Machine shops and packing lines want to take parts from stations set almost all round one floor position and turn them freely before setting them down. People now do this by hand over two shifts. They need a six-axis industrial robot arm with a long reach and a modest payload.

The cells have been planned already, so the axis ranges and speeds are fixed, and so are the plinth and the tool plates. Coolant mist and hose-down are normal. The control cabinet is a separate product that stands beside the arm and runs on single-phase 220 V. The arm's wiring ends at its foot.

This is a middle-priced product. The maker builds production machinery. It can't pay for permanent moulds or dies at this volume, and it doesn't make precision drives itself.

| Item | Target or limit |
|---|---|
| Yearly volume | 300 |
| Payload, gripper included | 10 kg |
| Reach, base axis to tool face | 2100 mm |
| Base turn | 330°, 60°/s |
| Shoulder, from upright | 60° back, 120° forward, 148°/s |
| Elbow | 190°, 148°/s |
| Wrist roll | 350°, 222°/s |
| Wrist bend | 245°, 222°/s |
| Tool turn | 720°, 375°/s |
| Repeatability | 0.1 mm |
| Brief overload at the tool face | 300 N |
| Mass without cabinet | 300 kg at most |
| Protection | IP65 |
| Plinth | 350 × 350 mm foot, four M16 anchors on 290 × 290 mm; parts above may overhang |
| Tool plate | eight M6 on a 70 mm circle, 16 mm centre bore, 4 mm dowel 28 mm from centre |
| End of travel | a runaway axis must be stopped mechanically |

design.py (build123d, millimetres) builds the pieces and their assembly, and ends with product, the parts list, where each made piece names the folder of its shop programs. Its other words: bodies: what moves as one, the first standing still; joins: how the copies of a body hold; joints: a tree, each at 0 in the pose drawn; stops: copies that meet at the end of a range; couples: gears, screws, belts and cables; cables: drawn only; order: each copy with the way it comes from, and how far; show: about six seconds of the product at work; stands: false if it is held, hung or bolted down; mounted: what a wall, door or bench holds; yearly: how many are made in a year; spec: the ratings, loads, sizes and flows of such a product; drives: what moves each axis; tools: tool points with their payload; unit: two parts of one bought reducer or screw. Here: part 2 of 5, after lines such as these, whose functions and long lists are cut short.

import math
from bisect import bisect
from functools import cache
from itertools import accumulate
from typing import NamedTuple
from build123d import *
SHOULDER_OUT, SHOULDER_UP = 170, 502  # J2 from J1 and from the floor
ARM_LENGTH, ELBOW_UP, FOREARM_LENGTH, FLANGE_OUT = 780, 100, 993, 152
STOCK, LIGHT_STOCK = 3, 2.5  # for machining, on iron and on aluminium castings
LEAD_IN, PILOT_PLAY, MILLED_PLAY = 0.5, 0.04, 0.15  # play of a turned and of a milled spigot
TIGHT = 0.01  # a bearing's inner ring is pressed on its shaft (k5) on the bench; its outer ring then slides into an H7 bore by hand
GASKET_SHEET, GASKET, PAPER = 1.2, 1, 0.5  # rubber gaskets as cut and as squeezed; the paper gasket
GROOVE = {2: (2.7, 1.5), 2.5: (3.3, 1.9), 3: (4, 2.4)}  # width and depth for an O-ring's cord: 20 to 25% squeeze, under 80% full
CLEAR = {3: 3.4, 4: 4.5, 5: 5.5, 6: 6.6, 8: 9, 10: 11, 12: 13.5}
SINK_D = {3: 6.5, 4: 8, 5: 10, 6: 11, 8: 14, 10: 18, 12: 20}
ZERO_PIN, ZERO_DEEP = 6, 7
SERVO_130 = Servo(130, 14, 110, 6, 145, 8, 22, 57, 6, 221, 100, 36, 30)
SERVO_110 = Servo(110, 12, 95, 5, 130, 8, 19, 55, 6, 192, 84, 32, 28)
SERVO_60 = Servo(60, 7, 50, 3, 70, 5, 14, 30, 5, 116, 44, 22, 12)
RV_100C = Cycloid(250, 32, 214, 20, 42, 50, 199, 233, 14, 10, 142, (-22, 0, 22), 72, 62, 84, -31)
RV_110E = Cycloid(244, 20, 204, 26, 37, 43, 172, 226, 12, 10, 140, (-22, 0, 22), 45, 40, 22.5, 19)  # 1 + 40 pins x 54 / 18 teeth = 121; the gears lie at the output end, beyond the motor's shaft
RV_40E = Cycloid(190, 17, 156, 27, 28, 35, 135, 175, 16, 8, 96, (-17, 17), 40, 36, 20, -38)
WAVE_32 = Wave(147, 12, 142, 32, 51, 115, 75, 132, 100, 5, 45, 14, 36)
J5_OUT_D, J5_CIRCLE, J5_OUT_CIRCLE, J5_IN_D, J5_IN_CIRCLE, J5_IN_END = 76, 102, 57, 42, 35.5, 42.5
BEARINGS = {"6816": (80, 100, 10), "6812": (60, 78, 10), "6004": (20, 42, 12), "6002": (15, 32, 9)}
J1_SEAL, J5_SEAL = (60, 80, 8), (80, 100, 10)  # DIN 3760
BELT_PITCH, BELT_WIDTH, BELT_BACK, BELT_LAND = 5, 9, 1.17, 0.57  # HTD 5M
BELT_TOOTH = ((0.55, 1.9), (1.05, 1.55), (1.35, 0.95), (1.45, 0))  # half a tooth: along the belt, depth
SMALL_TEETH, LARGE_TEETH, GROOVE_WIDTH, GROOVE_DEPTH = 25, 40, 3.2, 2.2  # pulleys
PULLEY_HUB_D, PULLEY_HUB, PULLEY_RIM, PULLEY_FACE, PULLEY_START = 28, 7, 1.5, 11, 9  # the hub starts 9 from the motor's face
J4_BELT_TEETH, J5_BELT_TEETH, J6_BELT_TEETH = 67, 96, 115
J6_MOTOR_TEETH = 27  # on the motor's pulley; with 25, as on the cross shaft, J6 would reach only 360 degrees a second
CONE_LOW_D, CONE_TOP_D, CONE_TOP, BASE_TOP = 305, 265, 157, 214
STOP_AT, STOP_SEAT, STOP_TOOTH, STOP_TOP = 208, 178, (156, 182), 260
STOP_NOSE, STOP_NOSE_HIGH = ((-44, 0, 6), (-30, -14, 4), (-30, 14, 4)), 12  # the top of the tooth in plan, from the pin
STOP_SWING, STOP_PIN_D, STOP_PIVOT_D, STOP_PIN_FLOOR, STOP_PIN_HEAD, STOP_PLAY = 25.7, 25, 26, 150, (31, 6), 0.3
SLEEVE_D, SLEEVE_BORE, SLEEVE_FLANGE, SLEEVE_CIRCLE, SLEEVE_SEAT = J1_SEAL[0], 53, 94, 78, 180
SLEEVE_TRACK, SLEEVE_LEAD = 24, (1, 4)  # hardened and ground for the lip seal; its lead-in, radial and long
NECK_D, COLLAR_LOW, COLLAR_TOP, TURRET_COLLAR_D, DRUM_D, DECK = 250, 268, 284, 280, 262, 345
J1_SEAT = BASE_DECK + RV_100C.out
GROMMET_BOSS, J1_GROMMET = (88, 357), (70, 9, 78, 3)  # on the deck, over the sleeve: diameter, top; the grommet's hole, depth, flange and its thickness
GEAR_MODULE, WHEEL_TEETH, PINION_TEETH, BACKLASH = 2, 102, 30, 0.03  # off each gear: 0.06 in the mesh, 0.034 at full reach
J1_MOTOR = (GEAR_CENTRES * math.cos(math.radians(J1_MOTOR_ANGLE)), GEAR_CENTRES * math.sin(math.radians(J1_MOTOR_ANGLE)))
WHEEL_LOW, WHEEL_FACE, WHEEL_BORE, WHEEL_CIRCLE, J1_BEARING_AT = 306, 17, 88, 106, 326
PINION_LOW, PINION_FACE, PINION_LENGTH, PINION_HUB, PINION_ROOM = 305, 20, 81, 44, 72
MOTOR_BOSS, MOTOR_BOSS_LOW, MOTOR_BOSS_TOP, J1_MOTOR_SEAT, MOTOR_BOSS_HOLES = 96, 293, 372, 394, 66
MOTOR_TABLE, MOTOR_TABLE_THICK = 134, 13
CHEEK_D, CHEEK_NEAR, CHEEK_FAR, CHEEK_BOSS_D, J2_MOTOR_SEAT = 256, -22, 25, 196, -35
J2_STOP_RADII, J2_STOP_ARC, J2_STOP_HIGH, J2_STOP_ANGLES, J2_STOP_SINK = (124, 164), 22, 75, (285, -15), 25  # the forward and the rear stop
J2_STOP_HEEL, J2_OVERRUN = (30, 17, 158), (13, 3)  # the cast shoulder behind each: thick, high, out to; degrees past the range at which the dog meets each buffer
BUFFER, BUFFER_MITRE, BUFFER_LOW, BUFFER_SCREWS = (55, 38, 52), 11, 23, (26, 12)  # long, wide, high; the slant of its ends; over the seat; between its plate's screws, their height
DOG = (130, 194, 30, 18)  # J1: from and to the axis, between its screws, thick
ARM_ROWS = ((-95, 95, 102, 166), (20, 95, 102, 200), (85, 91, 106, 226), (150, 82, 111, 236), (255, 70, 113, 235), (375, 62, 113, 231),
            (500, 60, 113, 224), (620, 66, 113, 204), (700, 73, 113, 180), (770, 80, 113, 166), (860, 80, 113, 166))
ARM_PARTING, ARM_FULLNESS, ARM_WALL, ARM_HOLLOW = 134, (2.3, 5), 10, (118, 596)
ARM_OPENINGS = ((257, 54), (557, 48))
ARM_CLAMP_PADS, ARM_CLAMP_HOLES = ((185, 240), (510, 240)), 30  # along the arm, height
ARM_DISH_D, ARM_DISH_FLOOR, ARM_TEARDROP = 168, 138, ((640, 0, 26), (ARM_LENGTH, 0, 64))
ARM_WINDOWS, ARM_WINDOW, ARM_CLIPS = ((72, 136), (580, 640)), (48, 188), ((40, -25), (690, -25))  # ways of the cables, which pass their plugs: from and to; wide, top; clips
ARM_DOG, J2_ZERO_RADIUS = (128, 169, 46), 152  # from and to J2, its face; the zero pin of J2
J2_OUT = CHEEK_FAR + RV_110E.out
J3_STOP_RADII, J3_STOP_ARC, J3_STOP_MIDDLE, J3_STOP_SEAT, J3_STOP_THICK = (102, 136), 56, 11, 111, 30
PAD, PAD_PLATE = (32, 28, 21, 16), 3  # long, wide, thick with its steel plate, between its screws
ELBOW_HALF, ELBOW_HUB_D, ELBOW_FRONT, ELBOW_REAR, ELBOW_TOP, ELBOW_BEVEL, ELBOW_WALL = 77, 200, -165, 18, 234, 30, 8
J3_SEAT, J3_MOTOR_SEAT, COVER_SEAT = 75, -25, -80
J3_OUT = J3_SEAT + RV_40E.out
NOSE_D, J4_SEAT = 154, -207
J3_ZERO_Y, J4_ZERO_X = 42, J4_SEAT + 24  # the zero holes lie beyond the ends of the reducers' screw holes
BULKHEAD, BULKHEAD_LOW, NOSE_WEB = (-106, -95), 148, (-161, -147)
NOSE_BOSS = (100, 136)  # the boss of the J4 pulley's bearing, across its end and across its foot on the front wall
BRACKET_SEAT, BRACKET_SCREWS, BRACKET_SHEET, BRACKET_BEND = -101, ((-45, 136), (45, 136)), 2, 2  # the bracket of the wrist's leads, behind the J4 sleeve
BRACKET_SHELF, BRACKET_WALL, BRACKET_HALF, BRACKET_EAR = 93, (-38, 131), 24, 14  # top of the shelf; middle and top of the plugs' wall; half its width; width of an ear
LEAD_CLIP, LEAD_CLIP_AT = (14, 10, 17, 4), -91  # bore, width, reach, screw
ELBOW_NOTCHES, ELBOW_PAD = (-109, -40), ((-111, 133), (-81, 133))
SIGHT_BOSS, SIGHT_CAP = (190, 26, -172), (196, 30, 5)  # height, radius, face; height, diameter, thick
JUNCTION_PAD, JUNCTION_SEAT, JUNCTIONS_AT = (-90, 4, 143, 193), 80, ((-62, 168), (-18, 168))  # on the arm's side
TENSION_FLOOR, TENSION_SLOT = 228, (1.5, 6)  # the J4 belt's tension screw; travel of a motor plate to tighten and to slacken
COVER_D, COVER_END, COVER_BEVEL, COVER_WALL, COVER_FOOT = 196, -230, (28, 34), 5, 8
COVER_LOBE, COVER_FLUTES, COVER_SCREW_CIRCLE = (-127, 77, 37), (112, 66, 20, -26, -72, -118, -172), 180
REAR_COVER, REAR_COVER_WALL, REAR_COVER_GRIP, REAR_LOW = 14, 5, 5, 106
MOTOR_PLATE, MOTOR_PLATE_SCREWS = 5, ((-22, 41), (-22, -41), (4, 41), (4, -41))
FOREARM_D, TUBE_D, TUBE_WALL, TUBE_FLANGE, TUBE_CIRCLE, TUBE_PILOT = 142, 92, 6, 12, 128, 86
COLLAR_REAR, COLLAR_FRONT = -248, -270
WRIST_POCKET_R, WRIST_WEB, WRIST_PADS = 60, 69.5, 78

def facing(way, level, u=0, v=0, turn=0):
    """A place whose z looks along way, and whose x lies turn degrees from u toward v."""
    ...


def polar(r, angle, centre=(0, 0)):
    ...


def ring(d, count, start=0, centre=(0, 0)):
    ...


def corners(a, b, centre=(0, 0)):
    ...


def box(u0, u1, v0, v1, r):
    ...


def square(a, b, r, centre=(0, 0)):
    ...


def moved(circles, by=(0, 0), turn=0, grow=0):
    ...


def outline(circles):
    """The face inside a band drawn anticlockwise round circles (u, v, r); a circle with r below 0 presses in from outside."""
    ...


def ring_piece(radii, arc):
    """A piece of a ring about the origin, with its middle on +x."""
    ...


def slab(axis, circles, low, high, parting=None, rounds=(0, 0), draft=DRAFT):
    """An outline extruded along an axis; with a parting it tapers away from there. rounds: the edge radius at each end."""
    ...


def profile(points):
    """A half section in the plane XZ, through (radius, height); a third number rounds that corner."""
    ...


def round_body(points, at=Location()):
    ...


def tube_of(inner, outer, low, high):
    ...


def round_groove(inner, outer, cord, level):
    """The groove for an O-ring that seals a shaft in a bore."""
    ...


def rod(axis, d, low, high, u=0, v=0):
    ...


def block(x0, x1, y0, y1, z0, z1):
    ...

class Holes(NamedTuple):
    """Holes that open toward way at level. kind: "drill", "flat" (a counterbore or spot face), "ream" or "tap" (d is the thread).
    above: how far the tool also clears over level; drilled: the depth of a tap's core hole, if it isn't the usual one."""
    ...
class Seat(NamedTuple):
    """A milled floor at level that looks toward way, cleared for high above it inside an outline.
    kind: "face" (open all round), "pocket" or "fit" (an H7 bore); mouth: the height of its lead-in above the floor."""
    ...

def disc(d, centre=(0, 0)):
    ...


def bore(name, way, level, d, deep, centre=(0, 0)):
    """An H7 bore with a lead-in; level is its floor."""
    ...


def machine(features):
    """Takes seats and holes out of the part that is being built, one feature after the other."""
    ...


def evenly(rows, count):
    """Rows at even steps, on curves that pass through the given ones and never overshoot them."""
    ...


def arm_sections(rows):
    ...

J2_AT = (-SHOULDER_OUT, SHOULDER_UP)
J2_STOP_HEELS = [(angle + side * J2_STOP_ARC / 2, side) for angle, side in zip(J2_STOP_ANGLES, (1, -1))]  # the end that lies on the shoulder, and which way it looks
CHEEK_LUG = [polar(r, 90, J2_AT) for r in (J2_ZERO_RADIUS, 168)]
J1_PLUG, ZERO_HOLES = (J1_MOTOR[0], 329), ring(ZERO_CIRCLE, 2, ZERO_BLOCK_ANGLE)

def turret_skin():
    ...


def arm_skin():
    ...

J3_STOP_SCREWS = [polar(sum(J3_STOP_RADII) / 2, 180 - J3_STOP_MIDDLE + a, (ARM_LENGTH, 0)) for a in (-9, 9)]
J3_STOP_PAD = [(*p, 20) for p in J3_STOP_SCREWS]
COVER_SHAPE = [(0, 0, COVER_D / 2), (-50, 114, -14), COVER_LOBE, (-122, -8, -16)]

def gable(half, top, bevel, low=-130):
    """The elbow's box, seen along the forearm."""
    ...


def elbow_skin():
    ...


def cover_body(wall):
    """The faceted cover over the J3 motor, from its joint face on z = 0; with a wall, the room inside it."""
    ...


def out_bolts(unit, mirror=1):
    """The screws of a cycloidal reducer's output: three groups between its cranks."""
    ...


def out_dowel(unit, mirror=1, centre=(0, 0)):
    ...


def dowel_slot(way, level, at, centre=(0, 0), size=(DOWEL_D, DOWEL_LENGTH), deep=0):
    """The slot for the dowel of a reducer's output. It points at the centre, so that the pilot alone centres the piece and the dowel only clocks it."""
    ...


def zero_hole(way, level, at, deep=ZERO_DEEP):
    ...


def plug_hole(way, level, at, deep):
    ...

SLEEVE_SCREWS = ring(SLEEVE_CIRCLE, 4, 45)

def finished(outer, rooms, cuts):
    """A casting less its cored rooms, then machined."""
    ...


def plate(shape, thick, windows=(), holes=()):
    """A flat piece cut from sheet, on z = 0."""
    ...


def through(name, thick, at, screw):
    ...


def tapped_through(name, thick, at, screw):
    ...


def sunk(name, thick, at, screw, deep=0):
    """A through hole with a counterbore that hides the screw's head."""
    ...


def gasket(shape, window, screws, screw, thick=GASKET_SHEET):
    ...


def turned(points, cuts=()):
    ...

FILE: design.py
def stepped(outside, inside=()):
    """The half section of a turned piece, from its steps (diameter, from, to) outside and inside. Ends and outer shoulders get a lead-in."""
    def run(steps, sign):
        points = []
        for k, (d, low, high) in enumerate(steps):
            r = d / 2
            points += [(r - sign * LEAD_IN, low), (r, low + LEAD_IN)] if k == 0 or sign * (d - steps[k - 1][0]) > 3 * LEAD_IN else [(r, low)]
            points += [(r, high - LEAD_IN), (r - sign * LEAD_IN, high)] if k == len(steps) - 1 or sign * (d - steps[k + 1][0]) > 3 * LEAD_IN else [(r, high)]
        return points
    return run(outside, 1) + (run(inside, -1)[::-1] if inside else [(0, outside[-1][2]), (0, outside[0][1])])


def led_in(section, top, r, lead):
    """Puts a long, shallow lead-in for a seal's lip (radial, along) in place of the chamfer at height top of the diameter with radius r."""
    way = 1 if (r, top - LEAD_IN) in section else -1
    swap = {(r, top - way * LEAD_IN): (r, top - way * lead[1]), (r - LEAD_IN, top): (r - lead[0], top)}
    return [swap.get(p, p) for p in section]


SLEEVE_LENGTH = DECK + 2 - SLEEVE_SEAT
SLEEVE_RING, SLEEVE_RING_AT = (RV_100C.bore - 2 * GROOVE[2][1], 2), 20  # keeps the grease in the carrier's bore
SLEEVE_STEPS = [(SLEEVE_FLANGE - PILOT_PLAY, 0, 4), (RV_100C.bore - 0.2, 4, SLEEVE_RING_AT + 8), (SLEEVE_D, SLEEVE_RING_AT + 10, SLEEVE_LENGTH)]
J1_SLEEVE = (led_in(stepped(SLEEVE_STEPS, [(SLEEVE_BORE, 0, SLEEVE_LENGTH)]), SLEEVE_LENGTH, SLEEVE_D / 2, SLEEVE_LEAD), [through("screws", 4, SLEEVE_SCREWS, 5)])


def make_j1_sleeve():
    with BuildPart() as sleeve:
        add(turned(*J1_SLEEVE))
        add(round_groove(SLEEVE_RING[0], RV_100C.bore, 2, SLEEVE_RING_AT), mode=Mode.SUBTRACT)
    return sleeve.part


def pad_screws(centre=0):
    return [(centre - PAD[3] / 2, 0), (centre + PAD[3] / 2, 0)]


# The pads of J1 and J3: rubber of 90 Shore A, bonded to a steel plate. The screws clamp the plate alone; their heads lie 13 under the rubber's face.
# At full speed, reach and load, with the rotor, J1 brings 110 J and J3, falling, 150 J. Before a head is met, the slanting pad of J1 takes 150 J and the flat one of J3 260 J
STOP_PAD = (square(*PAD[:2], 3), PAD[2] - PAD_PLATE, [], [Holes("room of the screws' heads", "drill", "+Z", PAD[2] - PAD_PLATE, pad_screws(), SINK_D[5], PAD[2])])
STOP_PAD_PLATE = (square(*PAD[:2], 3), PAD_PLATE, [], [through("screws", PAD_PLATE, pad_screws(), 5)])
PAD_HOLES = Holes("pad screws", "tap", "+Z", 0, pad_screws(), 5, 11)
# Just past the range the dog meets the tooth of the J1 stop and swings it on its greased pin. A pad touches a post at the end of the swing, lies flat on it at 43 degrees, and has stopped a full hit at 53, before J1 reaches 180.
# The tooth's top is a wedge with a round nose: wherever the stop was left, the dog meets it outside the range and on the side of the pin that swings it over
J1_STOP_WIDE, J1_STOP_HIGH, J1_STOP_PAD = 40, BASE_TOP - STOP_SEAT, -28
TOOTH_FRONT, TOOTH_REAR, TOOTH_TOP = STOP_TOOTH[0] - STOP_AT, STOP_TOOTH[1] - STOP_AT, STOP_TOP - STOP_SEAT
J1_STOP_SIDE = [(-43, 2, 2), (17, 2, 2), (17, J1_STOP_HIGH - 2, 2), (TOOTH_REAR + 9, J1_STOP_HIGH + 9, -9), (TOOTH_REAR - 2, TOOTH_TOP - 2, 2), (TOOTH_FRONT + 2, TOOTH_TOP - 2, 2), (TOOTH_FRONT + 4, 36, 4)]
J1_STOP = (J1_STOP_SIDE, J1_STOP_WIDE, [], [Holes("pad screws", "tap", way, level, [(u, J1_STOP_HIGH / 2) for u, _ in pad_screws(J1_STOP_PAD)], 5, 11) for way, level in (("+Z", J1_STOP_WIDE), ("-Z", 0))]
           + [bore("pivot", "-Y", J1_STOP_HIGH + 0.5, STOP_PIVOT_D, J1_STOP_HIGH + 0.5, (0, J1_STOP_WIDE / 2))])
J1_STOP_NOSE = moved(STOP_NOSE, (0, J1_STOP_WIDE / 2))
STOP_PIN_SEAT, STOP_PIN_SHANK = STOP_SEAT + 1 - STOP_PIN_FLOOR, BASE_TOP + STOP_PLAY - STOP_PIN_FLOOR  # pressed to the floor of its bore, so that the head leaves the stop free
STOP_PIN = (stepped([(STOP_PIN_D + 0.04, 0, STOP_PIN_SEAT), (STOP_PIVOT_D - 0.1, STOP_PIN_SEAT, STOP_PIN_SHANK), (STOP_PIN_HEAD[0], STOP_PIN_SHANK, STOP_PIN_SHANK + STOP_PIN_HEAD[1])]),
            [Holes("thread for a puller", "tap", "+Z", STOP_PIN_SHANK + STOP_PIN_HEAD[1], [(0, 0)], 8, 12)])
DOG_HOLES = [(-12, side * DOG[2] / 2) for side in (-1, 1)]
DOG_SCREWS = [(u - DOG[0], v) for u, v in DOG_HOLES]
J1_DOG = ([(DOG[0] - DOG[1] + 5, -8, 5), (-32, -24, -9), *((*p, 11) for p in DOG_HOLES), (-32, 24, -9), (DOG[0] - DOG[1] + 5, 8, 5)], DOG[3], [], [through("screws", DOG[3], DOG_HOLES, 10)])
J2_STOP_HOLES = [polar(sum(J2_STOP_RADII) / 2, a) for a in (-4.5, 4.5)]


def stop_ends(radii, arc, level):
    """Where the pads lie on the two ends of a curved stop."""
    return [Rot(0, 0, side * arc / 2) * facing("+Y" if side > 0 else "-Y", 0, sum(radii) / 2, level) for side in (1, -1)]


J2_STOP = (ring_piece(J2_STOP_RADII, J2_STOP_ARC), J2_STOP_HIGH, sunk("screws", J2_STOP_HIGH, J2_STOP_HOLES, 12, J2_STOP_SINK), stop_ends(J2_STOP_RADII, J2_STOP_ARC, BUFFER_SCREWS[1]))
# The buffers of J2: a block of the same rubber, bonded to a steel plate whose screws lie below it, out of the dog's way. Stretched with 10 kg at 148 degrees a second, the arm brings 424 J,
# the rotor 100 J and the fall 160 J; a buffer takes these 680 J in 29 of its 55 mm, at 68 kN, and 1000 J in 33. The shoulder bears the push, and each stop's two M12 the tilt (54 kN on the front one)
BUFFER_HOLES = Holes("buffer screws", "tap", "+Z", 0, [(side * BUFFER_SCREWS[0] / 2, 0) for side in (-1, 1)], 5, 11)
BUFFER_RADIUS, BUFFER_HALF = BUFFER[0] / 2 / math.tan(math.radians(BUFFER_MITRE)), (J2_STOP_RADII[1] - J2_STOP_RADII[0]) / 2
BUFFER_PLATE = (box(-BUFFER_HALF, BUFFER_HALF, -8, J2_STOP_HIGH - BUFFER_SCREWS[1], 0.5), PAD_PLATE, [], [through("screws", PAD_PLATE, BUFFER_HOLES.at, 5)])


def curved_stop(face, thick, holes, ends, end_holes):
    with BuildPart() as stop:
        extrude(face, thick, (0, 0, 1))
        machine(holes)
        for end in ends:
            add([end * hole for hole in end_holes.solids()], mode=Mode.SUBTRACT)
    return stop.part


def make_stop_pad():
    return plate(*STOP_PAD)


def make_pad_plate():
    return plate(*STOP_PAD_PLATE)


def make_j1_stop():
    with BuildPart() as stop:
        add(plate(*J1_STOP))
        low, high = TOOTH_TOP - STOP_NOSE_HIGH, TOOTH_TOP + 1
        add(block(TOOTH_FRONT - 1, 0, low, high, -1, J1_STOP_WIDE + 1) - slab("Y", J1_STOP_NOSE, low, high), mode=Mode.SUBTRACT)
    return stop.part


def make_j1_stop_pin():
    return turned(*STOP_PIN)


def make_j1_dog():
    return plate(*J1_DOG)


def make_j2_stop():
    return curved_stop(*J2_STOP, BUFFER_HOLES)


def make_j2_buffer():
    long, wide, high = BUFFER
    slant = wide / 2 * math.tan(math.radians(BUFFER_MITRE))
    with BuildPart() as buffer:
        with BuildSketch():
            Polygon((slant - long / 2, -wide / 2), (long / 2 - slant, -wide / 2), (long / 2 + slant, wide / 2), (-long / 2 - slant, wide / 2), align=None)
        extrude(amount=high / 2, both=True)
    return buffer.part


def make_buffer_plate():
    return plate(*BUFFER_PLATE)


def gear_outline(teeth):
    """Involute teeth of 20 degrees, one of them on +x."""
    pitch = GEAR_MODULE * teeth / 2
    base, root, tip = pitch * math.cos(math.radians(20)), pitch - 1.25 * GEAR_MODULE, pitch + GEAR_MODULE
    involute = lambda r: math.tan(a := math.acos(min(base / r, 1))) - a
    half = lambda r: math.degrees((math.pi * GEAR_MODULE / 2 - BACKLASH) / (2 * pitch) + involute(pitch) - involute(r))
    edges, radii = [], (root, pitch - GEAR_MODULE / 4, tip)  # the hob rounds the roots, which are drawn sharp
    for k in range(teeth):
        at = 360 * k / teeth
        rising, falling = [polar(r, at - half(r)) for r in radii], [polar(r, at + half(r)) for r in radii[::-1]]
        edges += [Edge.make_three_point_arc(*rising), Edge.make_line(rising[-1], falling[0]), Edge.make_three_point_arc(*falling), Edge.make_line(falling[-1], polar(root, at + 360 / teeth - half(root)))]
    return Face(Wire(edges))


def keyway(shaft, key, low, high, deep):
    return block(0, shaft / 2 + deep, -key / 2, key / 2, low, high)


WHEEL_SCREWS = ring(WHEEL_CIRCLE, 6)
J1_WHEEL = (stepped([(GEAR_MODULE * (WHEEL_TEETH + 2), 0, WHEEL_FACE)], [(WHEEL_BORE, 0, WHEEL_FACE)]), sunk("screws", WHEEL_FACE, WHEEL_SCREWS, 6, 7))
# The pinion is keyed, and the motor shaft's M8 end screw clamps the floor of its bore to the shaft's end; the keyway runs out into a groove
PINION_FLOOR, PINION_SINK, PINION_RELIEF, KEYWAY_DEEP = J1_MOTOR_SEAT - SERVO_130.shaft_long - PINION_LOW, 13, (29, 4), 2.8
J1_PINION = (stepped([(GEAR_MODULE * (PINION_TEETH + 2), 0, PINION_FACE), (PINION_HUB, PINION_FACE, PINION_LENGTH)]),
             [Holes("end screw", "drill", "-Z", 0, [(0, 0)], CLEAR[8], PINION_FLOOR + 1), Holes("counterbore", "flat", "-Z", 0, [(0, 0)], SINK_D[8], PINION_SINK),
              bore("seat of the shaft", "+Z", PINION_FLOOR, SERVO_130.shaft, PINION_LENGTH - PINION_FLOOR)])


def gear(points, cuts, teeth, face):
    with BuildPart() as wheel:
        revolve(profile(points), Axis.Z)
        tips = Face(Wire.make_circle(GEAR_MODULE * (teeth + 4) / 2)) - gear_outline(teeth)
        extrude(tips, face, (0, 0, 1), mode=Mode.SUBTRACT)
        machine(cuts)
    return wheel.part


def make_j1_wheel():
    return gear(*J1_WHEEL, WHEEL_TEETH, WHEEL_FACE)


def make_j1_pinion():
    with BuildPart() as pinion:
        add(gear(*J1_PINION, PINION_TEETH, PINION_FACE))
        add(rod("Z", PINION_RELIEF[0], PINION_FLOOR, PINION_FLOOR + PINION_RELIEF[1]), mode=Mode.SUBTRACT)
        add(keyway(SERVO_130.shaft, SERVO_130.key, PINION_FLOOR, PINION_LENGTH, KEYWAY_DEEP), mode=Mode.SUBTRACT)
    return pinion.part


# ================================================================ Turret
def motor_screws(servo, centre=(0, 0), turn=0):
    return ring(servo.circle, 4, 45 + turn, centre)


J1_CASE_SCREWS, J2_CASE_SCREWS = ring(RV_100C.circle, RV_100C.count), ring(RV_110E.circle, RV_110E.count, 0, J2_AT)
TABLE_SCREWS = corners(MOTOR_BOSS_HOLES, MOTOR_BOSS_HOLES)
J2_STOP_SCREWS = [p[:2] for angle in J2_STOP_ANGLES for p in moved([(*p, 0) for p in J2_STOP_HOLES], J2_AT, angle)]
J2_PLUGS, CLIP_SCREW = [polar(82, a, J2_AT) for a in (90, 270)], (-9, SHOULDER_UP - 70)
NEAR_CLIP_SCREW = (-41, SHOULDER_UP - 68)
FIN_HOLES = [CLIP_SCREW, (2, SHOULDER_UP - 64), (2, SHOULDER_UP - 34)]
# Grease goes into J1 at the base, rises through the reducer and the gear room, and leaves at the motor's boss
J1_PLUG_FACE, J1_OUTLET_FACE, J1_OUTLET = J1_MOTOR[1] - MOTOR_BOSS / 2 - 3, J1_MOTOR[0] - MOTOR_BOSS / 2, (J1_MOTOR[1], 354)
J1_BEARING, J1_SEAL_AT = BEARINGS["6816"], J1_BEARING_AT + BEARINGS["6816"][2] + 2  # the seal lies against the shoulder that the grommet's hole leaves
J2_ROOM_FLOOR = CHEEK_FAR - RV_110E.back - 15
J2_STOP_POCKET = ((118.5, 10.5), (J2_STOP_HEEL[2] + 0.5, 10.5), polar(J2_STOP_HEEL[2] - 5, 25), (100, 63.5))  # its corners: along the shoulder, and away from it
TURRET_CUTS = [
    Seat("seat of the J1 case", "face", "-Z", J1_SEAT, disc(NECK_D + 4), 3 * STOCK),
    bore("pilot of the J1 case", "-Z", COLLAR_LOW + 6, RV_100C.body, COLLAR_LOW + 6 - J1_SEAT),  # right through the neck, for the gear wheel to pass
    bore("bearing of the centre gear", "-Z", J1_BEARING_AT + J1_BEARING[2] + 0.3, J1_BEARING[1], J1_BEARING[2] + 0.3),
    Seat("relief over the inner ring", "pocket", "-Z", J1_SEAL_AT, disc(J1_BEARING[1] - 5), 3),
    bore("lip seal", "-Z", J1_SEAL_AT + J1_SEAL[2], J1_SEAL[1], J1_SEAL[2]),
    Seat("hole of the grommet", "pocket", "-Z", GROMMET_BOSS[1] + 2, disc(J1_GROMMET[0]), GROMMET_BOSS[1] + 2 - J1_SEAL_AT - J1_SEAL[2]),
    Seat("seat of the dog", "pocket", "-Z", COLLAR_LOW, box(-188, 2 - DOG[0], -36, 36, 10.5), 2 * STOCK),
    Holes("J1 case screws", "tap", "-Z", J1_SEAT, J1_CASE_SCREWS, 10, 21),
    Holes("dog screws", "tap", "-Z", COLLAR_LOW, DOG_SCREWS, 10, 20),
    Holes("zero pin", "ream", "-Z", COLLAR_LOW - 2, ZERO_HOLES, ZERO_PIN, COLLAR_TOP - COLLAR_LOW + 12, 1),
    Seat("seat of the motor table", "face", "+Z", MOTOR_BOSS_TOP, square(MOTOR_BOSS + 4, MOTOR_BOSS + 4, 4, J1_MOTOR), 2 * STOCK),
    bore("pilot of the motor table", "+Z", MOTOR_BOSS_TOP - 15, PINION_ROOM, 15, J1_MOTOR),
    Holes("table screws", "tap", "+Z", MOTOR_BOSS_TOP, [(u + J1_MOTOR[0], v + J1_MOTOR[1]) for u, v in TABLE_SCREWS], 8, 16),
    Seat("seat of the J2 case", "pocket", "+Y", CHEEK_FAR, disc(CHEEK_D + 4, J2_AT), 2 * STOCK),
    *[Seat("seat of a J2 stop", "pocket", "+Y", CHEEK_FAR, moved([(u, -side * v, 10.5) for u, v in J2_STOP_POCKET][::-side], J2_AT, heel), J2_STOP_HEEL[1] + 1) for heel, side in J2_STOP_HEELS],
    bore("pilot of the J2 case", "+Y", CHEEK_FAR - RV_110E.back - 2, RV_110E.body, RV_110E.back + 2, J2_AT),
    Holes("J2 case screws", "tap", "+Y", CHEEK_FAR, [p for k, p in enumerate(J2_CASE_SCREWS) if k not in (7, 8, 10, 11)], 10, 23, 0, CHEEK_FAR - CHEEK_NEAR + 1),
    Holes("J2 case screws behind the ribs", "tap", "+Y", CHEEK_FAR, [J2_CASE_SCREWS[k] for k in (7, 8, 10, 11)], 10, 23),
    Holes("stop screws", "tap", "+Y", CHEEK_FAR, J2_STOP_SCREWS, 12, 29),
    Holes("lug hole", "tap", "+Y", 16, CHEEK_LUG[1:], 6, 19),
    zero_hole("+Y", 16, CHEEK_LUG[0], 18),
    Seat("seat of the J2 motor", "pocket", "-Y", J2_MOTOR_SEAT, disc(CHEEK_BOSS_D - 10, J2_AT), 30),
    bore("pilot of the J2 motor", "-Y", J2_ROOM_FLOOR + 1, SERVO_130.pilot, J2_ROOM_FLOOR + 1 - J2_MOTOR_SEAT, J2_AT),
    Holes("J2 motor screws", "tap", "-Y", J2_MOTOR_SEAT, motor_screws(SERVO_130, J2_AT), 8, 13, 0, 16),  # blind: the grease room lies behind
    plug_hole("-Y", J2_MOTOR_SEAT, J2_PLUGS, 21),
    plug_hole("-Y", J1_PLUG_FACE, [J1_PLUG], 18),
    plug_hole("-X", J1_OUTLET_FACE, [J1_OUTLET], 15),
    Holes("clip screw and holes for the user's brackets", "tap", "-Y", 0, FIN_HOLES, 6, CHEEK_FAR),
    Holes("screw of the near clip", "tap", "-Y", 0, [NEAR_CLIP_SCREW], 6, 12),
]

@cache
def turret_rooms():
    """The gear rooms of J1 and J2."""
    pilot, bearing, top, seal = RV_100C.body / 2 - STOCK, J1_BEARING[1] / 2, J1_BEARING_AT + J1_BEARING[2], J1_GROMMET[0] / 2 - STOCK
    with BuildPart() as first:
        revolve(profile([(0, J1_SEAT - 40), (pilot, J1_SEAT - 34), (pilot, COLLAR_LOW), (pilot + 8, COLLAR_LOW + 10), (pilot + 8, DECK - 14, 5), (bearing + 12, DECK - 14), (bearing + 9, J1_BEARING_AT),
                         (bearing - STOCK, J1_BEARING_AT), (bearing - STOCK, top - STOCK), (seal, top - STOCK), (seal, DECK + 40), (0, DECK + 42)]), Axis.Z)
        add(round_body([(0, PINION_LOW - 4), (PINION_ROOM / 2 + 0.5, PINION_LOW - 4, 2), (PINION_ROOM / 2 + 0.5, MOTOR_BOSS_TOP - 14), (PINION_ROOM / 2 - STOCK, MOTOR_BOSS_TOP - 11),
                        (PINION_ROOM / 2 - STOCK, MOTOR_BOSS_TOP + 20), (0, MOTOR_BOSS_TOP + 20)], Pos(*J1_MOTOR)))
    floor, motor, case = CHEEK_FAR - RV_110E.back - 2 + STOCK, SERVO_130.pilot / 2 - STOCK, RV_110E.body / 2 - STOCK
    second = round_body([(0, -70), (motor - 2, -70), (motor, J2_ROOM_FLOOR), (90, J2_ROOM_FLOOR, 3), (90, floor), (case, floor), (case - 1.5, 60), (0, 60)], facing("+Y", 0, *J2_AT))
    return first.part, second


def make_turret():
    return finished(turret_skin(), turret_rooms(), TURRET_CUTS)


TABLE_HIGH, TABLE_SPIGOT = J1_MOTOR_SEAT - MOTOR_BOSS_TOP - PAPER, 4
TABLE_CUTS = [
    bore("pilot of the motor", "+Z", TABLE_HIGH - SERVO_130.pilot_high - 0.5, SERVO_130.pilot, SERVO_130.pilot_high + 0.5),
    Seat("way of the pinion", "pocket", "+Z", -TABLE_SPIGOT - 0.5, disc(PINION_ROOM - 6), TABLE_HIGH + TABLE_SPIGOT),
    Holes("screws", "drill", "+Z", TABLE_HIGH - 6.5, TABLE_SCREWS, CLEAR[8], TABLE_HIGH - 5),
    Holes("counterbores", "flat", "+Z", TABLE_HIGH - 6.5, TABLE_SCREWS, SINK_D[8], 8.5),
    Holes("motor screws", "tap", "+Z", TABLE_HIGH, motor_screws(SERVO_130), 8, MOTOR_TABLE_THICK + 3),
]
TABLE_STEPS = [(square(MOTOR_TABLE, MOTOR_TABLE, 5), TABLE_HIGH - MOTOR_TABLE_THICK, TABLE_HIGH), (square(MOTOR_BOSS, MOTOR_BOSS, 14), 0, TABLE_HIGH - MOTOR_TABLE_THICK),
               (disc(PINION_ROOM - PILOT_PLAY), -TABLE_SPIGOT, 0)]


TABLE_GASKET = gasket(square(MOTOR_BOSS, MOTOR_BOSS, 14), disc(PINION_ROOM + 1), TABLE_SCREWS, 8, PAPER)


def make_table_gasket():
    return plate(*TABLE_GASKET)


def make_motor_table():
    with BuildPart() as table:
        for shape, low, high in TABLE_STEPS:
            add(slab("Z", shape, low, high))
        machine(TABLE_CUTS)
    return table.part


# ================================================================ Upper arm
J3_ON_ARM = (ARM_LENGTH, 0)
J3_OUT_SCREWS = [(u + ARM_LENGTH, v) for u, v in out_bolts(RV_40E)]
J2_OUT_HEADS, J3_OUT_HEADS = J2_OUT + 50, J3_OUT + 22
ARM_CUTS = [
    Seat("face of the J2 hub", "pocket", "-Z", J2_OUT - 4, disc(RV_110E.out_d + 18), 3 * STOCK),
    bore("pilot of the J2 output", "-Z", J2_OUT, RV_110E.out_d, 4),
    Seat("face of the J3 hub", "pocket", "-Z", J3_OUT - 4, disc(RV_40E.out_d + 18, J3_ON_ARM), 2 * STOCK),
    bore("pilot of the J3 output", "-Z", J3_OUT, RV_40E.out_d, 4, J3_ON_ARM),
    Seat("seat of the J3 stop", "pocket", "-Z", J3_STOP_SEAT, moved(J3_STOP_PAD, grow=3), 2 * STOCK),
    Holes("J2 output screws", "drill", "-Z", J2_OUT, out_bolts(RV_110E), CLEAR[12], ARM_DISH_FLOOR - J2_OUT + 1),
    Holes("J3 output screws", "drill", "-Z", J3_OUT, J3_OUT_SCREWS, CLEAR[12], ARM_DISH_FLOOR - J3_OUT + 1),
    dowel_slot("-Z", J2_OUT, out_dowel(RV_110E)),
    dowel_slot("-Z", J3_OUT, out_dowel(RV_40E, 1, J3_ON_ARM), J3_ON_ARM),
    Holes("stop screws", "tap", "-Z", J3_STOP_SEAT, J3_STOP_SCREWS, 10, 18),
    zero_hole("-Z", ARM_DOG[2], (J2_ZERO_RADIUS, 0), 12),
    zero_hole("+Y", ARM_ROWS[-1][1], (ARM_LENGTH, ARM_PARTING - 8), ZERO_DEEP + 2),
    Holes("counterbores at J2", "flat", "+Z", ARM_DISH_FLOOR, out_bolts(RV_110E), SINK_D[12], ARM_DISH_FLOOR - J2_OUT_HEADS, 5),
    Holes("counterbores at J3", "flat", "+Z", ARM_DISH_FLOOR, J3_OUT_SCREWS, SINK_D[12], ARM_DISH_FLOOR - J3_OUT_HEADS, 5),
    Holes("grease outlets", "tap", "+Z", ARM_DISH_FLOOR, [(0, 0), J3_ON_ARM], 10, 21, pitch=1),
    Holes("screws of the cable clamps", "tap", "+Z", ARM_DISH_FLOOR, list(ARM_CLIPS), 6, 12),
    *[Holes("holes for the user's clamps", "tap", "+Z", top, [(at, side * ARM_CLAMP_HOLES / 2) for side in (-1, 1)], 6, 18, 0, 42) for at, top in ARM_CLAMP_PADS],
    Holes("drain holes", "drill", "+Z", ARM_CLAMP_PADS[0][1], [(at, side * ARM_CLAMP_HOLES / 2) for at, _ in ARM_OPENINGS for side in (-1, 1)], 6, 46),  # they also take the fixture's screws
]


@cache
def arm_room():
    """The hollow between the two hubs, with its two openings and the cables' ways to the dishes."""
    rows = [(x, half - ARM_WALL, low + ARM_WALL, high - ARM_WALL) for x, half, low, high in evenly(ARM_ROWS[1:-1], 76) if ARM_HOLLOW[0] <= x <= ARM_HOLLOW[1]]
    with BuildPart() as room:
        add(Solid.make_loft(arm_sections(rows[::3] if len(rows) % 3 == 1 else [*rows[:-2:3], rows[-1]])))
        for at, d in ARM_OPENINGS:
            add(round_body([(0, 75), (d / 2 - 2, 75), (d / 2, 110), (d / 2, ARM_PARTING + 10), (0, ARM_PARTING + 10)], Pos(at, 0)))
        for ends in ARM_WINDOWS:
            add(slab("Z", box(*ends, -ARM_WINDOW[0] / 2, ARM_WINDOW[0] / 2, 6), ARM_DISH_FLOOR, ARM_WINDOW[1], ARM_DISH_FLOOR, (0, 5), 1.5))
    return room.part


def make_upper_arm():
    return finished(arm_skin(), [arm_room()], ARM_CUTS)


J3_STOP = (ring_piece(J3_STOP_RADII, J3_STOP_ARC), J3_STOP_THICK, sunk("screws", J3_STOP_THICK, [polar(sum(J3_STOP_RADII) / 2, a) for a in (-9, 9)], 10), stop_ends(J3_STOP_RADII, J3_STOP_ARC, J3_STOP_THICK / 2))


def make_j3_stop():
    return curved_stop(*J3_STOP, PAD_HOLES)


# ================================================================ Belts and pulleys
def pitch_radius(teeth):
    return teeth * BELT_PITCH / (2 * math.pi)


@cache
def centres(belt_teeth, driven, driving):
    """The distance between the axes at which a belt is taut."""
    r1, r2, c = pitch_radius(driving), pitch_radius(driven), 100
    for _ in range(30):
        a = math.asin((r1 - r2) / c)
        c += (belt_teeth * BELT_PITCH - 2 * c * math.cos(a) - r1 * (math.pi + 2 * a) - r2 * (math.pi - 2 * a)) / 2
    return c


def on_belt(belt, s, h):
    """The point s along the loop, clockwise from the top of the motor's pulley, and h outside the pitch line."""
    r1, r2, c = pitch_radius(belt[2]), pitch_radius(belt[1]), centres(*belt)
    a = math.asin((r1 - r2) / c)
    run, wrap = c * math.cos(a), r2 * (math.pi - 2 * a)
    if s < run:
        return (r1 + h) * math.sin(a) + s * math.cos(a), (r1 + h) * math.cos(a) - s * math.sin(a)
    if s < run + wrap:
        return polar(r2 + h, math.degrees(math.pi / 2 - a - (s - run) / r2), (c, 0))
    if s < 2 * run + wrap:
        return c + (r2 + h) * math.sin(a) - (s - run - wrap) * math.cos(a), -(r2 + h) * math.cos(a) - (s - run - wrap) * math.sin(a)
    return polar(r1 + h, math.degrees(a - math.pi / 2 - (s - 2 * run - wrap) / r1))


def meshed(belt, driven):
    """The turn of a pulley at which its grooves take the belt's teeth."""
    u, v = (max if driven else min)(on_belt(belt, (k + 0.5) * BELT_PITCH, 0) for k in range(belt[0]))
    return math.degrees(math.atan2(v, u - driven * centres(*belt)))


# Teeth of each belt, of its driven pulley and of its motor's pulley
J4_BELT, J5_BELT, J6_BELT = (J4_BELT_TEETH, LARGE_TEETH, SMALL_TEETH), (J5_BELT_TEETH, LARGE_TEETH, SMALL_TEETH), (J6_BELT_TEETH, SMALL_TEETH, J6_MOTOR_TEETH)
BELT_AT = PULLEY_START + PULLEY_HUB + PULLEY_RIM + PULLEY_FACE / 2  # from the motor's face
LARGE_D, LARGE_FACE = round(2 * (pitch_radius(LARGE_TEETH) - BELT_LAND) - 0.02, 1), 13


def make_belt(belt):
    half = [(u, -BELT_LAND - depth) for u, depth in BELT_TOOTH]
    inside = [on_belt(belt, (k + 0.5) * BELT_PITCH + u, h + 0.03) for k in range(belt[0]) for u, h in [(-u, h) for u, h in half[::-1]] + half]
    back = outline([(0, 0, pitch_radius(belt[2]) + BELT_BACK), (centres(*belt), 0, pitch_radius(belt[1]) + BELT_BACK)])
    with BuildPart() as loop:
        extrude(Pos(0, 0, -BELT_WIDTH / 2) * Face(back.outer_wire(), [Wire.make_polygon(inside)]), BELT_WIDTH, (0, 0, 1))
    return loop.part


def grooves(teeth, d, low, high):
    """The grooves of an HTD 5M pulley, one of them on +x."""
    groove = slab("Z", [(d / 2 - GROOVE_DEPTH + GROOVE_WIDTH / 2, 0, GROOVE_WIDTH / 2), (d / 2 + 1, 0, GROOVE_WIDTH / 2)], low, high)
    return [Rot(0, 0, 360 * k / teeth) * groove for k in range(teeth)]


J4_PULLEY_AT, J4_PULLEY_BODY, J4_FACE = J4_SEAT + 2, 56, 11
J4_MOTOR_SEAT = BULKHEAD[1] + MOTOR_PLATE
J4_TEETH_AT = J4_MOTOR_SEAT - BELT_AT - J4_FACE / 2 - J4_PULLEY_AT
J4_BEARING, J4_BEARING_AT, J4_PULLEY_LENGTH = BEARINGS["6812"], NOSE_WEB[0] + 1 - J4_PULLEY_AT, J4_TEETH_AT + J4_FACE  # the teeth overhang the bearing, so the belt comes off at the rear
J4_SHOULDER, SNAP_RING = J4_BEARING_AT + J4_BEARING[2], (58.5, 1.6, 1.5, 63.1)  # keeps the bearing on the shoulder: groove, its width, the ring's thickness and outside
J4_PULLEY = (stepped([(J4_PULLEY_BODY, 0, J4_BEARING_AT - 5), (J4_BEARING[0] + TIGHT, J4_BEARING_AT - 5, J4_SHOULDER), (65, J4_SHOULDER, J4_SHOULDER + 4), (LARGE_D, J4_SHOULDER + 4, J4_PULLEY_LENGTH)],
                     [(WAVE_32.shaft, 0, WAVE_32.tail - 2), (WAVE_32.bore, WAVE_32.tail - 2, J4_PULLEY_LENGTH)]),
             [Holes("set screws", "tap", way, J4_PULLEY_BODY / 2, [(0, 6)], 5, 8, 1) for way in ("+X", "+Y")])
J5_PULLEY_AT, J5_PULLEY_SKIRT, J5_PULLEY_SCREWS = WRIST_PADS + BELT_AT - LARGE_FACE / 2, 5, ring(J5_IN_CIRCLE, 6)
J5_PULLEY = (stepped([(LARGE_D, 0, LARGE_FACE)], [(J5_IN_D, 0, J5_PULLEY_SKIRT), (24, J5_PULLEY_SKIRT, LARGE_FACE)]), sunk("screws", LARGE_FACE, J5_PULLEY_SCREWS, 3, 3))


def pulley(section_and_cuts, low, face):
    with BuildPart() as wheel:
        add(turned(*section_and_cuts))
        add(grooves(LARGE_TEETH, LARGE_D, low - 0.2, low + face + 0.2), mode=Mode.SUBTRACT)
    return wheel.part


def make_j4_pulley():
    with BuildPart() as wheel:
        add(pulley(J4_PULLEY, J4_TEETH_AT, J4_FACE))
        add(tube_of(SNAP_RING[0], J4_BEARING[1], J4_BEARING_AT - SNAP_RING[1], J4_BEARING_AT), mode=Mode.SUBTRACT)
    return wheel.part


def make_j5_pulley():
    return pulley(J5_PULLEY, 0, LARGE_FACE)


MOTOR_PLATE_TOP = 31
MOTOR_PLATE_SHAPE = [(-25, -43, 6), (10, -43, 6), (MOTOR_PLATE_TOP - 5, -26, 5), (MOTOR_PLATE_TOP - 5, 26, 5), (10, 43, 6), (-25, 43, 6)]
MOTOR_PLATE_PIECE = (MOTOR_PLATE_SHAPE, MOTOR_PLATE, [disc(SERVO_60.pilot + 0.3), *([(u - TENSION_SLOT[0], v, CLEAR[5] / 2), (u + TENSION_SLOT[1], v, CLEAR[5] / 2)] for u, v in MOTOR_PLATE_SCREWS)],
                     [tapped_through("motor screws", MOTOR_PLATE, motor_screws(SERVO_60), 5), Holes("tension screw", "tap", "+X", MOTOR_PLATE_TOP, [(0, MOTOR_PLATE / 2)], 3, 8)])


def make_motor_plate():
    return plate(*MOTOR_PLATE_PIECE)


# ================================================================ Elbow
J4_AXIS, J4_MOTOR = (0, ELBOW_UP), (0, ELBOW_UP + centres(*J4_BELT))
J3_MOTOR_TURN = math.degrees(math.atan2(COVER_LOBE[1], COVER_LOBE[0])) + 90  # its sockets look into the cover's lobe
J3_CASE_SCREWS, J4_UNIT_SCREWS = ring(RV_40E.circle, RV_40E.count), ring(WAVE_32.circle, 12)
J3_MOTOR_SCREWS = motor_screws(SERVO_110, turn=J3_MOTOR_TURN)
COVER_SCREWS = [polar(COVER_SCREW_CIRCLE / 2, a) for a in COVER_FLUTES]
REAR_SCREWS = [(side * 68, v) for v in (118, 194) for side in (1, -1)] + [(0, 226)]
REAR_MOUTH = gable(58, 219, 25, 124)
J4_PLATE_SCREWS = [(v, u + J4_MOTOR[1]) for u, v in MOTOR_PLATE_SCREWS]
SIGHT_SCREWS, SIGHT_HOLE = [(-10, 0), (10, 0)], 10
J3_ROOM_FLOOR, J3_PLUG_Y = J3_MOTOR_SEAT + 15, 24
NOTCH_FLOOR, NOTCH_Y = ELBOW_TOP - 16, 56
TENSION_AT = (J4_MOTOR_SEAT - MOTOR_PLATE / 2, 0)


class Shell(NamedTuple):
    """A round bayonet connector to MIL-DTL-26482 with a square flange; the face of its flange is z = 0."""
    square: float
    holes: float
    body: float
    nut: float
    length: float
    cable: float


JUNCTION_SHELLS, JUNCTION_FLANGE, JUNCTION_BACK = (Shell(43, 34.9, 38, 42, 72, 14), Shell(31, 24.6, 25, 28.5, 62, 11)), 2, 14  # shell 24 for power, 16 for signals
JUNCTION_SCREWS = [p for shell, at in zip(JUNCTION_SHELLS, JUNCTIONS_AT) for p in corners(shell.holes, shell.holes, at)]
# The wrist's leads part at two plugs, so that the J4 belt comes off over them once their bracket is unscrewed. Power and encoders have plugs of different pitch and size
LEAD_PLUG_SIZES = ((40, 23, 15), (26, 22, 8))  # long, wide, high
LEAD_PLUG_LEVELS = (BRACKET_SHELF + 24.5, BRACKET_SHELF + 10)
ELBOW_CUTS = [
    Seat("seat of the J3 case", "pocket", "+Y", J3_SEAT, disc(ELBOW_HUB_D + 6), 2 * STOCK),
    bore("pilot of the J3 case", "+Y", J3_SEAT - RV_40E.back - 2, RV_40E.body, RV_40E.back + 2),
    Holes("J3 case screws", "tap", "+Y", J3_SEAT, J3_CASE_SCREWS, 8, 21),
    Seat("seat of the junctions", "pocket", "+Y", JUNCTION_SEAT, moved(box(*JUNCTION_PAD, 8), grow=1.5), 2 * STOCK),
    *[Seat("hole of a junction", "pocket", "+Y", ELBOW_HALF - ELBOW_WALL - 1, disc(shell.body + 0.5, at), JUNCTION_SEAT - ELBOW_HALF + ELBOW_WALL + 1) for shell, at in zip(JUNCTION_SHELLS, JUNCTIONS_AT)],
    Holes("junction screws", "tap", "+Y", JUNCTION_SEAT, JUNCTION_SCREWS, 3, 7),
    zero_hole("+Y", NOSE_D / 2, (J4_ZERO_X, ELBOW_UP), ZERO_DEEP),
    Seat("seat of the cover", "pocket", "-Y", COVER_SEAT, moved(COVER_SHAPE, grow=4), 2 * STOCK),
    Seat("seat of the J3 motor", "pocket", "-Y", J3_MOTOR_SEAT, disc(154), 2 * STOCK),
    bore("pilot of the J3 motor", "-Y", J3_ROOM_FLOOR + 1, SERVO_110.pilot, J3_ROOM_FLOOR + 1 - J3_MOTOR_SEAT),
    Holes("J3 motor screws", "tap", "-Y", J3_MOTOR_SEAT, J3_MOTOR_SCREWS, 8, 15, 0, 25),  # they first take the fixture's screws; thread sealant shuts them against the grease
    Holes("cover screws", "tap", "-Y", COVER_SEAT, COVER_SCREWS, 5, 13),
    Holes("holes for the user's fittings", "tap", "-Y", COVER_SEAT, list(ELBOW_PAD), 6, 10),
    Seat("face of the nose", "face", "-X", J4_SEAT - 3, disc(NOSE_D + 4, J4_AXIS), 3 * STOCK),
    bore("pilot of the J4 unit", "-X", J4_SEAT, WAVE_32.od, 3, J4_AXIS),
    bore("bearing of the J4 pulley", "-X", NOSE_WEB[0] + J4_BEARING[2] + 1.5, J4_BEARING[1], J4_BEARING[2] + 1.5, J4_AXIS),
    Seat("seat of the sight cap", "pocket", "-X", SIGHT_BOSS[2], disc(SIGHT_CAP[1] + 2, (0, SIGHT_CAP[0])), 2 * STOCK),
    Holes("J4 unit screws", "tap", "-X", J4_SEAT, [(u, v + ELBOW_UP) for u, v in J4_UNIT_SCREWS], 5, 15),
    Holes("sight hole", "drill", "-X", SIGHT_BOSS[2], [(0, SIGHT_CAP[0])], SIGHT_HOLE, 17),
    Holes("cap screws", "tap", "-X", SIGHT_BOSS[2], [(u, SIGHT_CAP[0]) for u, _ in SIGHT_SCREWS], 3, 8),
    Seat("rear face", "pocket", "+X", ELBOW_REAR, box(-ELBOW_HALF - 8, ELBOW_HALF + 8, REAR_LOW - 1, ELBOW_TOP + 8, 10.5), 3 * STOCK),
    Holes("pads of the J4 motor plate", "flat", "+X", BULKHEAD[1] + LIGHT_STOCK, J4_PLATE_SCREWS, 22, LIGHT_STOCK, 1),
    Holes("rear cover screws", "tap", "+X", ELBOW_REAR, REAR_SCREWS, 4, 9),
    Holes("motor plate screws", "tap", "+X", BULKHEAD[1], J4_PLATE_SCREWS, 5, 13),
    Holes("pads of the lead bracket", "flat", "+X", BRACKET_SEAT + LIGHT_STOCK, list(BRACKET_SCREWS), 22, LIGHT_STOCK, 1),
    Holes("bracket screws", "tap", "+X", BRACKET_SEAT, list(BRACKET_SCREWS), 4, 10),
    *[Seat("groove", "pocket", "+Z", ELBOW_TOP - 3, [(x, -70, 13), (x, 70, 13)], 2 * STOCK) for x in ELBOW_NOTCHES],
    *[Seat("notch", "pocket", "+Z", NOTCH_FLOOR, [(x, y, 13) for y in (side * (NOTCH_Y + 4), side * 80)], 20) for x in ELBOW_NOTCHES for side in (1, -1)],
    Holes("holes for the user's loads", "tap", "+Z", NOTCH_FLOOR, [(x, side * NOTCH_Y) for x in ELBOW_NOTCHES for side in (1, -1)], 6, 8),
    Holes("well of the tension screw", "flat", "+Z", ELBOW_TOP, [TENSION_AT], 8, ELBOW_TOP - TENSION_FLOOR, 1),
    Holes("tension screw", "drill", "+Z", TENSION_FLOOR, [TENSION_AT], CLEAR[3], 5),
    zero_hole("+X", ELBOW_HUB_D / 2 - 1, (J3_ZERO_Y, 0), ZERO_DEEP - 1),
    plug_hole("-Z", -ELBOW_HUB_D / 2 + 0.5, [(0, J3_PLUG_Y)], 29),
    plug_hole("+X", ELBOW_HUB_D / 2 - 0.5, [(J3_PLUG_Y, 0)], 29),
]


@cache
def elbow_rooms():
    """The room of the J4 drive, and that of the J3 motor and reducer."""
    side, front, rear, top = ELBOW_HALF - ELBOW_WALL, ELBOW_FRONT + ELBOW_WALL, ELBOW_REAR - 14, ELBOW_TOP - ELBOW_WALL - 2
    with BuildPart() as wall:  # carries the J4 motor; its slot is the belt's way out
        add(block(BULKHEAD[0], BULKHEAD[1] - 1.5, -side - 5, side + 5, BULKHEAD_LOW, top + 5))
        add([rod("X", 17, BULKHEAD[0], BULKHEAD[1] + LIGHT_STOCK, *p) for p in J4_PLATE_SCREWS])
        for u, v in BRACKET_SCREWS:  # lugs of the lead bracket
            add(slab("X", [(u, v, 7.5), (u, BULKHEAD_LOW + 6, 7.5)], BRACKET_SEAT - 8, BRACKET_SEAT + LIGHT_STOCK))
        add(slab("X", [(*J4_AXIS, 35), (*J4_MOTOR, 24.5)], -120, -80), mode=Mode.SUBTRACT)
    with BuildPart() as first:
        add(slab("Y", [(-126, 8, 8), (-60, 8, 8), (rear - 4, 100, 4), (rear - 4, top - 4, 4), (front + 4, top - 4, 4), (front + 6, 27, 8)], -side, side, rounds=(3.5, 3.5)))
        add(slab("X", gable(side + 1, top + 1, 40), -200, 100), mode=Mode.INTERSECT)
        add(rod("Y", ELBOW_HUB_D - 6, -100, 100), mode=Mode.SUBTRACT)
        add(wall.part, mode=Mode.SUBTRACT)
        end, foot = (d / 2 for d in NOSE_BOSS)  # boss of the pulley's bearing; its cone is the way by which the nose feeds it
        add(round_body([(0, NOSE_WEB[0]), (foot, NOSE_WEB[0]), (foot, front - 0.5), (end, NOSE_WEB[1]), (0, NOSE_WEB[1])], facing("+X", 0, *J4_AXIS)), mode=Mode.SUBTRACT)
        add(slab("Y", [(*p, 9) for p in ELBOW_PAD], -side - 2, 6 - side, rounds=(0, 2)), mode=Mode.SUBTRACT)  # keeps the pad's holes blind
        neck = J4_BEARING[1] / 2 - 3
        add(round_body([(0, 140), (neck, 140), (neck, -NOSE_WEB[0]), (57, -NOSE_WEB[0], 5), (55, 250), (0, 253)], facing("-X", 0, *J4_AXIS)))
        add(slab("X", REAR_MOUTH, rear - 8, ELBOW_REAR + 30))
        add(round_body([(0, 60), (23, 60), (22, 110), (0, 110)], facing("-Y", 0, COVER_LOBE[0], COVER_LOBE[1] - 3)))
    motor, case = SERVO_110.pilot / 2 - LIGHT_STOCK, RV_40E.body / 2 - LIGHT_STOCK
    second = round_body([(0, -115), (79, -115), (81, COVER_SEAT - 3), (81, -60), (90, -54), (90, J3_MOTOR_SEAT - LIGHT_STOCK, 6), (motor, J3_MOTOR_SEAT - LIGHT_STOCK),
                         (motor, J3_ROOM_FLOOR), (87, J3_ROOM_FLOOR, 6), (87, 32), (case, 41), (case - 1.5, 112), (0, 112)], facing("+Y", 0))
    return first.part, second - [slab("Y", disc(17, p), J3_ROOM_FLOOR - 1, J3_ROOM_FLOOR + 8, rounds=(0, 3)) for p in J3_MOTOR_SCREWS]


def make_elbow_housing():
    return finished(elbow_skin(), elbow_rooms(), ELBOW_CUTS)


COVER_CUTS = [
    Seat("joint face", "face", "-Z", 0, moved(COVER_SHAPE, grow=3), 3 * STOCK),
    Holes("screws", "drill", "-Z", 0, COVER_SCREWS, CLEAR[5], COVER_FOOT + 1),
]


@cache
def elbow_cover_casting():
    with BuildPart() as cover:
        add(cover_body(0))
        add(cover_body(COVER_WALL), mode=Mode.SUBTRACT)
    return cover.part


def make_elbow_cover():
    return finished(elbow_cover_casting(), [], COVER_CUTS)


ELBOW_GASKET = gasket(COVER_SHAPE, [(0, 0, 82), (-58, 104, -26), (*COVER_LOBE[:2], COVER_LOBE[2] - 7), (-118, 4, -26)], COVER_SCREWS, 5)
REAR_SHAPE = gable(ELBOW_HALF - 1, ELBOW_TOP - 1, ELBOW_BEVEL + 1, REAR_LOW + 6)
REAR_COVER_PIECE = (REAR_SHAPE, REAR_COVER, [], [
    *[Seat("screw notch", "pocket", "+Z", REAR_COVER_GRIP, [(u, v, 5.5), (1.15 * u, v + 10 * (u == 0), 5.5)], REAR_COVER) for u, v in REAR_SCREWS],
    through("screws", REAR_COVER_GRIP, REAR_SCREWS, 4),
    Seat("room for the motor's end", "pocket", "-Z", REAR_COVER - REAR_COVER_WALL, [(-49, 163, 8.5), (49, 163, 8.5), (49, 191, 8.5), (30, 209, 8.5), (-30, 209, 8.5), (-49, 191, 8.5)], REAR_COVER)])
REAR_GASKET = gasket(REAR_SHAPE, REAR_MOUTH, REAR_SCREWS, 4)
SIGHT_GASKET = gasket(disc(SIGHT_CAP[1]), disc(SIGHT_HOLE), SIGHT_SCREWS, 3)
SIGHT_CAP_PIECE = (stepped([(SIGHT_CAP[1], 0, SIGHT_CAP[2])]), sunk("screws", SIGHT_CAP[2], SIGHT_SCREWS, 3, 2))


def make_elbow_gasket():
    return plate(*ELBOW_GASKET)


def make_rear_cover():
    return plate(*REAR_COVER_PIECE)


def make_rear_gasket():
    return plate(*REAR_GASKET)


def make_sight_gasket():
    return plate(*SIGHT_GASKET)


def make_sight_cap():
    return turned(*SIGHT_CAP_PIECE)


# The lead bracket, in the elbow's frame: a shelf for the clip, two ears bent up at the front and the plugs' wall at the rear
BRACKET_REAR, BRACKET_LOW = BRACKET_WALL[0] + BRACKET_SHEET / 2, BRACKET_SHELF - BRACKET_SHEET
EAR_Y, EAR_TOP, EAR_FOOT = BRACKET_SCREWS[1][0], BRACKET_SCREWS[1][1] + BRACKET_EAR / 2, BRACKET_SEAT + 16
LEAD_CLIP_SCREW, WINDOW_PLAY = (LEAD_CLIP_AT, -LEAD_CLIP[2]), 0.3
BRACKET_TAP = Holes("clip screw", "tap", "+Z", BRACKET_SHELF, [LEAD_CLIP_SCREW], LEAD_CLIP[3], BRACKET_SHEET + 2)


def bracket_plan(ear_end, wall_end):
    """The bracket seen from above, with its ears and its wall laid flat out to ear_end and wall_end."""
    inner, outer, root = EAR_Y - BRACKET_EAR / 2, EAR_Y + BRACKET_EAR / 2, BRACKET_SEAT + BRACKET_BEND + BRACKET_SHEET + 1
    half = [(wall_end - 0.5, BRACKET_HALF - 0.5, 0.5), (EAR_FOOT + 4, BRACKET_HALF + 4, -4), (EAR_FOOT - 3, outer - 3, 3), (ear_end + 0.5, outer - 0.5, 0.5), (ear_end + 0.5, inner + 0.5, 0.5), (root - 1, inner - 1, -1)]
    return half + [(u, -v, r) for u, v, r in half[::-1]]


def make_lead_bracket():
    bend = BRACKET_BEND + BRACKET_SHEET
    with BuildPart() as bracket:
        with BuildSketch(Plane.XZ):
            with BuildLine():
                FilletPolyline((BRACKET_SEAT, EAR_TOP), (BRACKET_SEAT, BRACKET_LOW), (BRACKET_REAR, BRACKET_LOW), (BRACKET_REAR, BRACKET_WALL[1]), radius=bend)
                FilletPolyline((BRACKET_SEAT + BRACKET_SHEET, EAR_TOP), (BRACKET_SEAT + BRACKET_SHEET, BRACKET_SHELF), (BRACKET_REAR - BRACKET_SHEET, BRACKET_SHELF), (BRACKET_REAR - BRACKET_SHEET, BRACKET_WALL[1]), radius=BRACKET_BEND)
                Line((BRACKET_SEAT, EAR_TOP), (BRACKET_SEAT + BRACKET_SHEET, EAR_TOP))
                Line((BRACKET_REAR, BRACKET_WALL[1]), (BRACKET_REAR - BRACKET_SHEET, BRACKET_WALL[1]))
            make_face()
        extrude(amount=EAR_Y + BRACKET_EAR, both=True)
        add(slab("Z", bracket_plan(BRACKET_SEAT - 5, BRACKET_REAR + 5), BRACKET_LOW - 1, EAR_TOP + 1), mode=Mode.INTERSECT)
        for (_, wide, high), z in zip(LEAD_PLUG_SIZES, LEAD_PLUG_LEVELS):
            add(slab("X", square(wide + WINDOW_PLAY, high + WINDOW_PLAY, 0.5, (0, z)), BRACKET_REAR - bend, BRACKET_REAR + 1), mode=Mode.SUBTRACT)
        machine([Holes("screws", "drill", "+X", BRACKET_SEAT + BRACKET_SHEET, list(BRACKET_SCREWS), CLEAR[4], BRACKET_SHEET + 1), BRACKET_TAP])
    return bracket.part


# ================================================================ Forearm
J4_OUT = J4_SEAT - WAVE_32.out

J4_OUT_SCREWS, TUBE_SCREWS, J4_SLEEVE_SCREWS = ring(WAVE_32.out_circle, 16, 11.25), ring(TUBE_CIRCLE, 8), ring(60, 4, 45)
COLLAR_LENGTH, COLLAR_SKIRT, SPIGOT = COLLAR_REAR - COLLAR_FRONT, COLLAR_REAR - J4_OUT, 4
J4_DOWEL, TUBE_DOWEL = (WAVE_32.out_circle / 2, 0), polar(TUBE_CIRCLE / 2, 67.5)  # clock the collar, the tube and the wrist
